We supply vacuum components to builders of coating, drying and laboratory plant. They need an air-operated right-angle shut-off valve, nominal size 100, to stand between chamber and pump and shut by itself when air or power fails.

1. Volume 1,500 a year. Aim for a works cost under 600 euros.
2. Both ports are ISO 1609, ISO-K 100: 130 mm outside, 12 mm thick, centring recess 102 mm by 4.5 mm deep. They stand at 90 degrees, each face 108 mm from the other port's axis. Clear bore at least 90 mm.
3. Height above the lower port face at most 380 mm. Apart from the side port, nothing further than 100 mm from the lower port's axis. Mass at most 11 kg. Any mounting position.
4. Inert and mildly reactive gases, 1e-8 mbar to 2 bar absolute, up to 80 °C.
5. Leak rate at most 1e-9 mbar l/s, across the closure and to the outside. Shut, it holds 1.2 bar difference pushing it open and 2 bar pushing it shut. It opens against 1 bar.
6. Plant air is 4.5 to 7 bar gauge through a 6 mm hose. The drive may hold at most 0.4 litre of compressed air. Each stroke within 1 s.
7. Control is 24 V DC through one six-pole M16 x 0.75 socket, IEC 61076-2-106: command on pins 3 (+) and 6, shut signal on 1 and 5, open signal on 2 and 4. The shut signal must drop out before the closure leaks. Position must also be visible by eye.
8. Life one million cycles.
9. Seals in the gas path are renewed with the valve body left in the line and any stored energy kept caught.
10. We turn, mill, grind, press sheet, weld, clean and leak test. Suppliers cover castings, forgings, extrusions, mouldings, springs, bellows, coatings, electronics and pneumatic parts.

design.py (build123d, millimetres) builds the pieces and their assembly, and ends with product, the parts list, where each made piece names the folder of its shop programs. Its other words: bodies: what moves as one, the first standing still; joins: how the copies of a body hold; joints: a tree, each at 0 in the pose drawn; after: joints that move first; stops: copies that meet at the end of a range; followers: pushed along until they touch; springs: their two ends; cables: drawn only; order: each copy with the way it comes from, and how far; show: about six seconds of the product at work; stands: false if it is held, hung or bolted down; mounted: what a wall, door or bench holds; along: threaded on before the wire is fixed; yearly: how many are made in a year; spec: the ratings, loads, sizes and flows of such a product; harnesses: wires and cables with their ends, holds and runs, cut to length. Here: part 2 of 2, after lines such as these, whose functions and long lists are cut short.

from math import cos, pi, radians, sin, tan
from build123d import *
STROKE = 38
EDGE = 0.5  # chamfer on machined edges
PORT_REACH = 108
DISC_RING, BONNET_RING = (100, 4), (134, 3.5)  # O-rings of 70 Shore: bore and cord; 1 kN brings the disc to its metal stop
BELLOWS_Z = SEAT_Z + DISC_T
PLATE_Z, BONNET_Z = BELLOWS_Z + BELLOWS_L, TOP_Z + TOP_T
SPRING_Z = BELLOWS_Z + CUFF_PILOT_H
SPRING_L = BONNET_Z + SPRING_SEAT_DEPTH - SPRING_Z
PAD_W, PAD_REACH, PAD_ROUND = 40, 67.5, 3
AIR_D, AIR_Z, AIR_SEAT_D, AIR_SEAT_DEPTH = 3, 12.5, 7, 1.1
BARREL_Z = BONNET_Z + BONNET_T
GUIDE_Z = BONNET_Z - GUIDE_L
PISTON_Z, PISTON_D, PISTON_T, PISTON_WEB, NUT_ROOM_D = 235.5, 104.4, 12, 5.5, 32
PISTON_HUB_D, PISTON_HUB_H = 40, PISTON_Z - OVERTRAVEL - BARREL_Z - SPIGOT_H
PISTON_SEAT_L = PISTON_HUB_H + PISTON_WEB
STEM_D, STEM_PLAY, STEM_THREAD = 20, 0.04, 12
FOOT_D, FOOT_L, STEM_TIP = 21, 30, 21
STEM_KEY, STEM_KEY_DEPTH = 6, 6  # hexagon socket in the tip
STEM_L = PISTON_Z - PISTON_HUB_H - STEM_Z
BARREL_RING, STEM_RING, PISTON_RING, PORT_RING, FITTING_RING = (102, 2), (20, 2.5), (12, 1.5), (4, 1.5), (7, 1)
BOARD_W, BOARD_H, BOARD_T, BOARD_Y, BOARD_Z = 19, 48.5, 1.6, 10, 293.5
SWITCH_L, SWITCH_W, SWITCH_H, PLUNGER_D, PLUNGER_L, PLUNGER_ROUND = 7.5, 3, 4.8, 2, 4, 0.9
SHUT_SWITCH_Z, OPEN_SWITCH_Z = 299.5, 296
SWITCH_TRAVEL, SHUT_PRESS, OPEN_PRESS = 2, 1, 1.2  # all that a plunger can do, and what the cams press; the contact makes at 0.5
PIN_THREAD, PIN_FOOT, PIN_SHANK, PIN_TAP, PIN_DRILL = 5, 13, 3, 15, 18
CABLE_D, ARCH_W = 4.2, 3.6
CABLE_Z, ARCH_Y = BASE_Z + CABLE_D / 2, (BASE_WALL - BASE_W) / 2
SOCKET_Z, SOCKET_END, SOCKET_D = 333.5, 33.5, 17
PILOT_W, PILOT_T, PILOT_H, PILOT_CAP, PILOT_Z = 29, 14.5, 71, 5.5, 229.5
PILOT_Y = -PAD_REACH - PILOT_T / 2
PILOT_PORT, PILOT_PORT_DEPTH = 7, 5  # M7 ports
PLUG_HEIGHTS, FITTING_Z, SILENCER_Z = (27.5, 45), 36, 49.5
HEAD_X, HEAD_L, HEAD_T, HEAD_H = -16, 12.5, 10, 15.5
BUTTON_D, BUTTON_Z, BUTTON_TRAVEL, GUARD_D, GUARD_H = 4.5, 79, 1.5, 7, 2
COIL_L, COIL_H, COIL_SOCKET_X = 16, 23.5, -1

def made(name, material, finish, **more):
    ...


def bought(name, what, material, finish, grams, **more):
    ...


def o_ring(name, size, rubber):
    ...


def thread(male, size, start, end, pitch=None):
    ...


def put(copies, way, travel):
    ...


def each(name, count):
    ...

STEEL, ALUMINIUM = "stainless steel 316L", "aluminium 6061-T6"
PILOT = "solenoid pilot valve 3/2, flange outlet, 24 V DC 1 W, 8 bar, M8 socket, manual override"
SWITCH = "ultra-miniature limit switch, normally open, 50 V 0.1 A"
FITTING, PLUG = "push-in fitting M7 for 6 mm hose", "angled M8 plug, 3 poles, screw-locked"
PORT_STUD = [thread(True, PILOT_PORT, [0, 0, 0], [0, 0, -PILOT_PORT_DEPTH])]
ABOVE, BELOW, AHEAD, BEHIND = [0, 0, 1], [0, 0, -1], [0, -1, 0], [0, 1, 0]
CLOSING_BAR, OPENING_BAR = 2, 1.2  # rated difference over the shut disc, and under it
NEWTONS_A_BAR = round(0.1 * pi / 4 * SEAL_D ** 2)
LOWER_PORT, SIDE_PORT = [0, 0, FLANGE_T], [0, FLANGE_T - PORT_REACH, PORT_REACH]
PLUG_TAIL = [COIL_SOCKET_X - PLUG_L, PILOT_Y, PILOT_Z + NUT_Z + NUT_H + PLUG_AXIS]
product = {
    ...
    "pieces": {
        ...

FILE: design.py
        **made("Side neck", STEEL, "stainless steel"),
        **made("Port flange", STEEL, "stainless steel"),
        **made("Top flange", STEEL, "stainless steel"),
        **made("Disc", STEEL, "stainless steel"),
        **made("Bellows", STEEL, "stainless steel"),
        **made("Bellows plate", STEEL, "stainless steel"),
        **made("Stem", "stainless steel 304", "stainless steel", threads=[
            thread(True, STEM_THREAD, [0, 0, STEM_L + PISTON_SEAT_L], [0, 0, STEM_L + STEM_TIP]),
            thread(False, PIN_THREAD, [0, 0, STEM_L + STEM_TIP - STEM_KEY_DEPTH - EDGE], [0, 0, STEM_L + STEM_TIP - PIN_TAP])]),
        **made("Stop sleeve", ALUMINIUM, "aluminium"),
        **made("Closing spring", "spring steel", "blackened steel"),
        **made("Bonnet plate", ALUMINIUM, "aluminium"),
        **made("Stem guide", ALUMINIUM, "aluminium"),
        **made("Barrel", "aluminium 6063-T6", "aluminium"),
        **made("Piston", ALUMINIUM, "aluminium"),
        **made("Lid", ALUMINIUM, "aluminium"),
        **made("Indicator pin", ALUMINIUM, "red anodised aluminium", threads=[thread(True, PIN_THREAD, [0, 0, -PIN_SHANK], [0, 0, -PIN_FOOT])]),
        **made("Indicator base", "PA6-GF30", "black plastic"),
        **made("Hood", "PC", "clear"),
        **made("Board", "FR4", "green plastic"),
        **o_ring("Disc O-ring", DISC_RING, "FKM"),
        **o_ring("Bonnet O-ring", BONNET_RING, "FKM"),
        **o_ring("Stem O-ring", STEM_RING, "NBR"),
        **o_ring("Barrel O-ring", BARREL_RING, "NBR"),
        **o_ring("Piston O-ring", PISTON_RING, "NBR"),
        **o_ring("Port O-ring", PORT_RING, "NBR"),
        **o_ring("Fitting O-ring", FITTING_RING, "NBR"),
        "Bonnet screw": {"bought": "ISO4762 M8x16", "finish": "stainless steel"},
        "Barrel screw": {"bought": "ISO4762 M6x65", "finish": "stainless steel"},
        "Lid screw": {"bought": "ISO4762 M8x20", "finish": "stainless steel"},
        "Base screw": {"bought": "ISO4762 M3x16", "finish": "blackened steel"},
        "Pilot screw": {"bought": "ISO4762 M3x20", "finish": "stainless steel"},
        "Hood screw": {"bought": "TAPPING 2.9x9.5"},
        "Piston washer": {"bought": "ISO7089 M12"},
        "Piston nut": {"bought": "ISO4032 M12"},
        **bought("Guide bush", "PTFE-lined wrapped bush 20x23x15, ISO 3547", "bronze", "bronze", 12),
        **bought("Piston seal", "pneumatic piston lip seal 105x95x4.6", "rubber NBR", "black rubber", 7),
        **bought("Guide band", "split piston guide band 105x102x2.4", "PTFE", "dark grey plastic", 4, flexible=True),
        **bought("Contact insert", "M16 connector insert, IEC 61076-2-106, 6 solder pins, 50 V 3 A", "PBT-GF30", "light grey plastic", 2.5),
        **bought("Limit switch", SWITCH, "PBT-GF30", "black plastic", 0.3),
        **bought("Switch plunger", SWITCH, "PA6", "white plastic", 0.02),
        **bought("Pilot valve", PILOT, "aluminium", "#dcdcd6 paint", 70, threads=[
            thread(False, PILOT_PORT, [side * PILOT_W / 2, 0, z], [side * (PILOT_W / 2 - PILOT_PORT_DEPTH - 2), 0, z])
            for side, heights in ((-1, PLUG_HEIGHTS), (1, (FITTING_Z, SILENCER_Z))) for z in heights]),
        **bought("Pilot solenoid", PILOT, "PA6-GF30", "black plastic", 15,
                 threads=[thread(True, 8, [COIL_SOCKET_X, 0, COIL_H], [COIL_SOCKET_X, 0, COIL_H + 7], pitch=1)]),
        **bought("Override button", PILOT, "acetal (POM)", "#0f86b8 plastic", 0.1),
        **bought("Blanking plug", "blanking plug M7 with seal", "steel", "zinc steel", 2.5, threads=PORT_STUD),  # its seal is part of the head
        **bought("Air fitting", FITTING, "brass", "nickel", 7, threads=PORT_STUD),
        **bought("Release ring", FITTING, "acetal (POM)", "#0f86b8 plastic", 0.4),
        **bought("Silencer", "sintered exhaust silencer M7", "brass", "brass", 7, threads=PORT_STUD),
        **bought("Coil plug", PLUG, "TPU", "black plastic", 4),
        **bought("Plug nut", PLUG, "brass", "nickel", 2, threads=[thread(False, 8, [0, 0, 0], [0, 0, 5.5], pitch=1)]),
    },
    "bodies": {
        "body": ["Shell-1"],
        "poppet": ["Disc-1", "Disc O-ring-1", "Stem-1", "Stop sleeve-1", "Piston-1", "Piston seal-1", "Guide band-1", "Piston O-ring-1",
                   "Piston washer-1", "Piston nut-1", "Indicator pin-1"],
        "shut plunger": ["Switch plunger-1"],
        "open plunger": ["Switch plunger-2"],
        "button": ["Override button-1"],
    },
    "joins": [
        # TIG without filler, from inside or with full penetration
        *[[a, b, "weld"] for a, b in (("Top flange-1", "Shell-1"), ("Floor-1", "Shell-1"), ("Lower neck-1", "Floor-1"), ("Collar-1", "Shell-1"),
                                      ("Side neck-1", "Collar-1"), ("Port flange-1", "Lower neck-1"), ("Port flange-2", "Side neck-1"))],
        ["Bellows-1", "Bellows plate-1", "weld"],  # laser edge weld on the lip; its moving end is welded to the disc's lip likewise
        ["Stem-1", "Disc-1", "weld"],  # TIG fillet, on the air side
        ["Piston nut-1", "Stem-1", "glue"],  # thread locker, 25 Nm
        ["Indicator pin-1", "Stem-1", "glue"],  # thread locker
        ["Stop sleeve-1", "Stem-1", "press"],
        ["Stem guide-1", "Bonnet plate-1", "press"],
        *[[bush, "Stem guide-1", "press"] for bush in each("Guide bush", 2)],
        *[[part, "Board-1", "solder"] for part in ("Contact insert-1", *each("Limit switch", 2))],
    ],
    "joints": [
        {"name": "lift", "type": "slide", "on": "body", "moves": "poppet", "at": [0, 0, GUIDE_Z], "axis": ABOVE, "range": [0, STROKE]},
        {"name": "shut signal", "type": "slide", "on": "body", "moves": "shut plunger", "at": [0, BOARD_Y - SWITCH_H, SHUT_SWITCH_Z],
         "axis": BEHIND, "range": [-SHUT_PRESS, SWITCH_TRAVEL - SHUT_PRESS]},
        {"name": "open signal", "type": "slide", "on": "body", "moves": "open plunger", "at": [0, BOARD_Y - SWITCH_H, OPEN_SWITCH_Z],
         "axis": BEHIND, "range": [0, SWITCH_TRAVEL]},
        {"name": "override", "type": "slide", "on": "body", "moves": "button", "at": [HEAD_X, PILOT_Y, PILOT_Z + BUTTON_Z],
         "axis": [1, 0, 0], "range": [0, BUTTON_TRAVEL]},
    ],
    "stops": [{"joint": "lift", "at": 0, "between": ["Disc-1", "Floor-1"]},
              {"joint": "lift", "at": STROKE, "between": ["Stop sleeve-1", "Stem guide-1"]}],
    "followers": [{"joint": "shut signal", "between": ["Switch plunger-1", "Indicator pin-1"], "toward": -1},  # by the switches' own springs
                  {"joint": "open signal", "between": ["Switch plunger-2", "Indicator pin-1"], "toward": -1}],
    "springs": [{"copy": "Closing spring-1", "from": ["poppet", [0, 0, SPRING_Z]], "to": ["body", [0, 0, SPRING_Z + SPRING_L]]},
                {"copy": "Bellows-1", "from": ["poppet", [0, 0, BELLOWS_Z]], "to": ["body", [0, 0, PLATE_Z]]}],
    "harnesses": [{
        "name": "Coil cable",
        "ends": {"pads": {"board": "Board-1", "ref": "J2", "after": "Hood screw-1"},
                 "jacket": {"by": "strip", "at": [0, ARCH_Y + 11, CABLE_Z], "along": BEHIND},
                 "coil": {"on": "Pilot solenoid-1", "drawn": "Coil plug-1", "by": "M8 3", "at": PLUG_TAIL, "out": [-1, 0, 0]}},
        "holds": {"arch": {"by": "Indicator base-1", "at": [0, ARCH_Y, CABLE_Z], "along": BEHIND}},
        "runs": [["coil", 98, [-38, -67, 333], [-30, -52, 318], [-12, -42, 310], "arch", 11, "jacket", 28, [8, -3, CABLE_Z - 3], "pads"]],
        "cables": [{"kind": "2x0.25 grey cable", "d": CABLE_D, "from": "coil", "to": "jacket",
                    "cores": [["+24V", "4", "1", "black", 0.05], ["GND", "3", "2", "blue", 0.05]]}],
        "wires": [["+24V", "jacket.1", "pads.1", "0.25 mm2 black", 0.05], ["GND", "jacket.2", "pads.2", "0.25 mm2 blue", 0.05]]}],
    "order": [
        {"put": ["Shell-1"]},
        put("Collar-1", AHEAD, 45), put("Top flange-1", ABOVE, 20), put("Side neck-1", AHEAD, 20), put("Port flange-2", AHEAD, 20),
        put("Floor-1", BELOW, 20), put("Lower neck-1", BELOW, 20), put("Port flange-1", BELOW, 20),
        {"group": "bonnet", "steps": [
            {"put": ["Stem guide-1"]}, put("Guide bush-1", ABOVE, 30), put("Guide bush-2", BELOW, 30),
            put("Bonnet plate-1", ABOVE, 30), put("Stem O-ring-1", ABOVE, 20), put("Barrel O-ring-1", ABOVE, 20)]},
        {"group": "piston", "steps": [  # its seals and the barrel's bore are greased
            {"put": ["Piston-1"]}, put("Piston O-ring-1", BELOW, 20), put("Piston seal-1", BELOW, 20), put("Guide band-1", ABOVE, 20)]},
        {"group": "drive", "steps": [
            {"put": ["Disc-1"]}, put("Stem-1", ABOVE, 20), put("Bellows-1", ABOVE, 220), put("Bellows plate-1", ABOVE, 80),
            # this all-stainless unit is leak tested and cleaned before the rest goes in
            put("Stop sleeve-1", ABOVE, 220), put("Closing spring-1", ABOVE, 220),
            # a press holds the spring down until the piston nut is on
            put("@bonnet", ABOVE, 130), put("@piston", ABOVE, 30), put("Piston washer-1", ABOVE, 30), put("Piston nut-1", ABOVE, 30),
            put("Indicator pin-1", ABOVE, 40), put("Barrel-1", ABOVE, 80), put(each("Barrel screw", 2), ABOVE, 80),
            put("Lid-1", ABOVE, 40), put(each("Lid screw", 2), ABOVE, 40),
            put("Disc O-ring-1", BELOW, 20)]},
        put("Bonnet O-ring-1", ABOVE, 20), put("@drive", ABOVE, 180), put(each("Bonnet screw", 4), ABOVE, 120),  # with anti-seize
        {"group": "board", "steps": [
            {"put": ["Board-1"]}, put("Limit switch-1, Switch plunger-1", AHEAD, 10), put("Limit switch-2, Switch plunger-2", AHEAD, 10)]},
        {"group": "indicator", "steps": [
            {"put": ["Hood-1"]}, put("Contact insert-1", BEHIND, 30), {"put": ["@board"], "path": [[0, -3, 0], [0, 0, -40]]},
            put("Indicator base-1", BELOW, 30), put(each("Hood screw", 2), BELOW, 30)]},
        # the base is slid on its screws until the shut contact opens at 0.7 of lift, then tightened; it stays on the lid in service
        {"put": ["@indicator"], "path": [[0, OPEN_PRESS + 0.1, 0], [0, 0, 30]]}, put(each("Base screw", 4), ABOVE, 50),
        put("Port O-ring-1", AHEAD, 30), put("Pilot valve-1, Pilot solenoid-1, Override button-1", AHEAD, 30), put(each("Pilot screw", 2), AHEAD, 30),
        put(each("Blanking plug", 2), [-1, 0, 0], 15), put("Silencer-1", [1, 0, 0], 15),
        put("Fitting O-ring-1", [1, 0, 0], 15),  # it comes on the fitting
        put("Air fitting-1, Release ring-1", [1, 0, 0], 15), put("Coil plug-1, Plug nut-1", ABOVE, 20),
    ],
    "show": [{"move": {"lift": STROKE}, "seconds": 1.3}, {"move": {"lift": 0}, "seconds": 1.3},
             {"move": {"override": BUTTON_TRAVEL}, "seconds": 0.4}, {"move": {"lift": STROKE}, "seconds": 1.3},
             {"move": {"override": 0}, "seconds": 0.4}, {"move": {"lift": 0}, "seconds": 1.3}],
    "stands": False,
    "mounted": ["Port flange-1", "Port flange-2"],
    "spec": {
        "mates": [["Port flange-1", "ISO-K100 flange", [0, 0, 0], BELOW], ["Port flange-2", "ISO-K100 flange", [0, -PORT_REACH, PORT_REACH], AHEAD],
                  ["Hood-1", "M16x0.75", [0, SOCKET_END, SOCKET_Z], BEHIND]],
        "vacuum": ["Shell-1", "Collar-1", "Floor-1", "Lower neck-1", "Side neck-1", *each("Port flange", 2), "Top flange-1", "Disc-1", "Bellows-1",
                   "Bellows plate-1", "Disc O-ring-1", "Bonnet O-ring-1"],
        "mbar": 1e-8, "bake_c": 80, "volts": 24, "watts": 1, "grams": 9820,
        # 4.5 bar on the piston opens it against 1 bar on the disc
        "work": [{"drive": "lift", "by": "fluid", "out": "lift", "travel": STROKE, "newtons": NEWTONS_A_BAR, "rated": 3750}],
        "flows": [*[{"of": "nitrogen", "bar": bar, "in": inlet, "out": outlet, "open": {"lift": STROKE}, "shut": {"lift": 0}}
                    for bar, inlet, outlet in ((CLOSING_BAR, SIDE_PORT, LOWER_PORT), (OPENING_BAR, LOWER_PORT, SIDE_PORT))],
                  {"of": "air", "bar": 7, "in": [0, 2 - PAD_REACH, BARREL_Z + AIR_Z], "out": [0, -PISTON_HUB_D, PISTON_Z - PISTON_HUB_H], "bore": 2.5}],
        "loads": [{"in": "Barrel-1", "bar": 7}, {"in": "Shell-1", "bar": 1},
                  {"on": "Disc-1", "newtons": CLOSING_BAR * NEWTONS_A_BAR, "way": BELOW},
                  {"on": "Disc-1", "newtons": OPENING_BAR * NEWTONS_A_BAR, "way": ABOVE},
                  {"on": "Contact insert-1", "newtons": 50, "way": AHEAD}],  # the control plug's push
    },
}
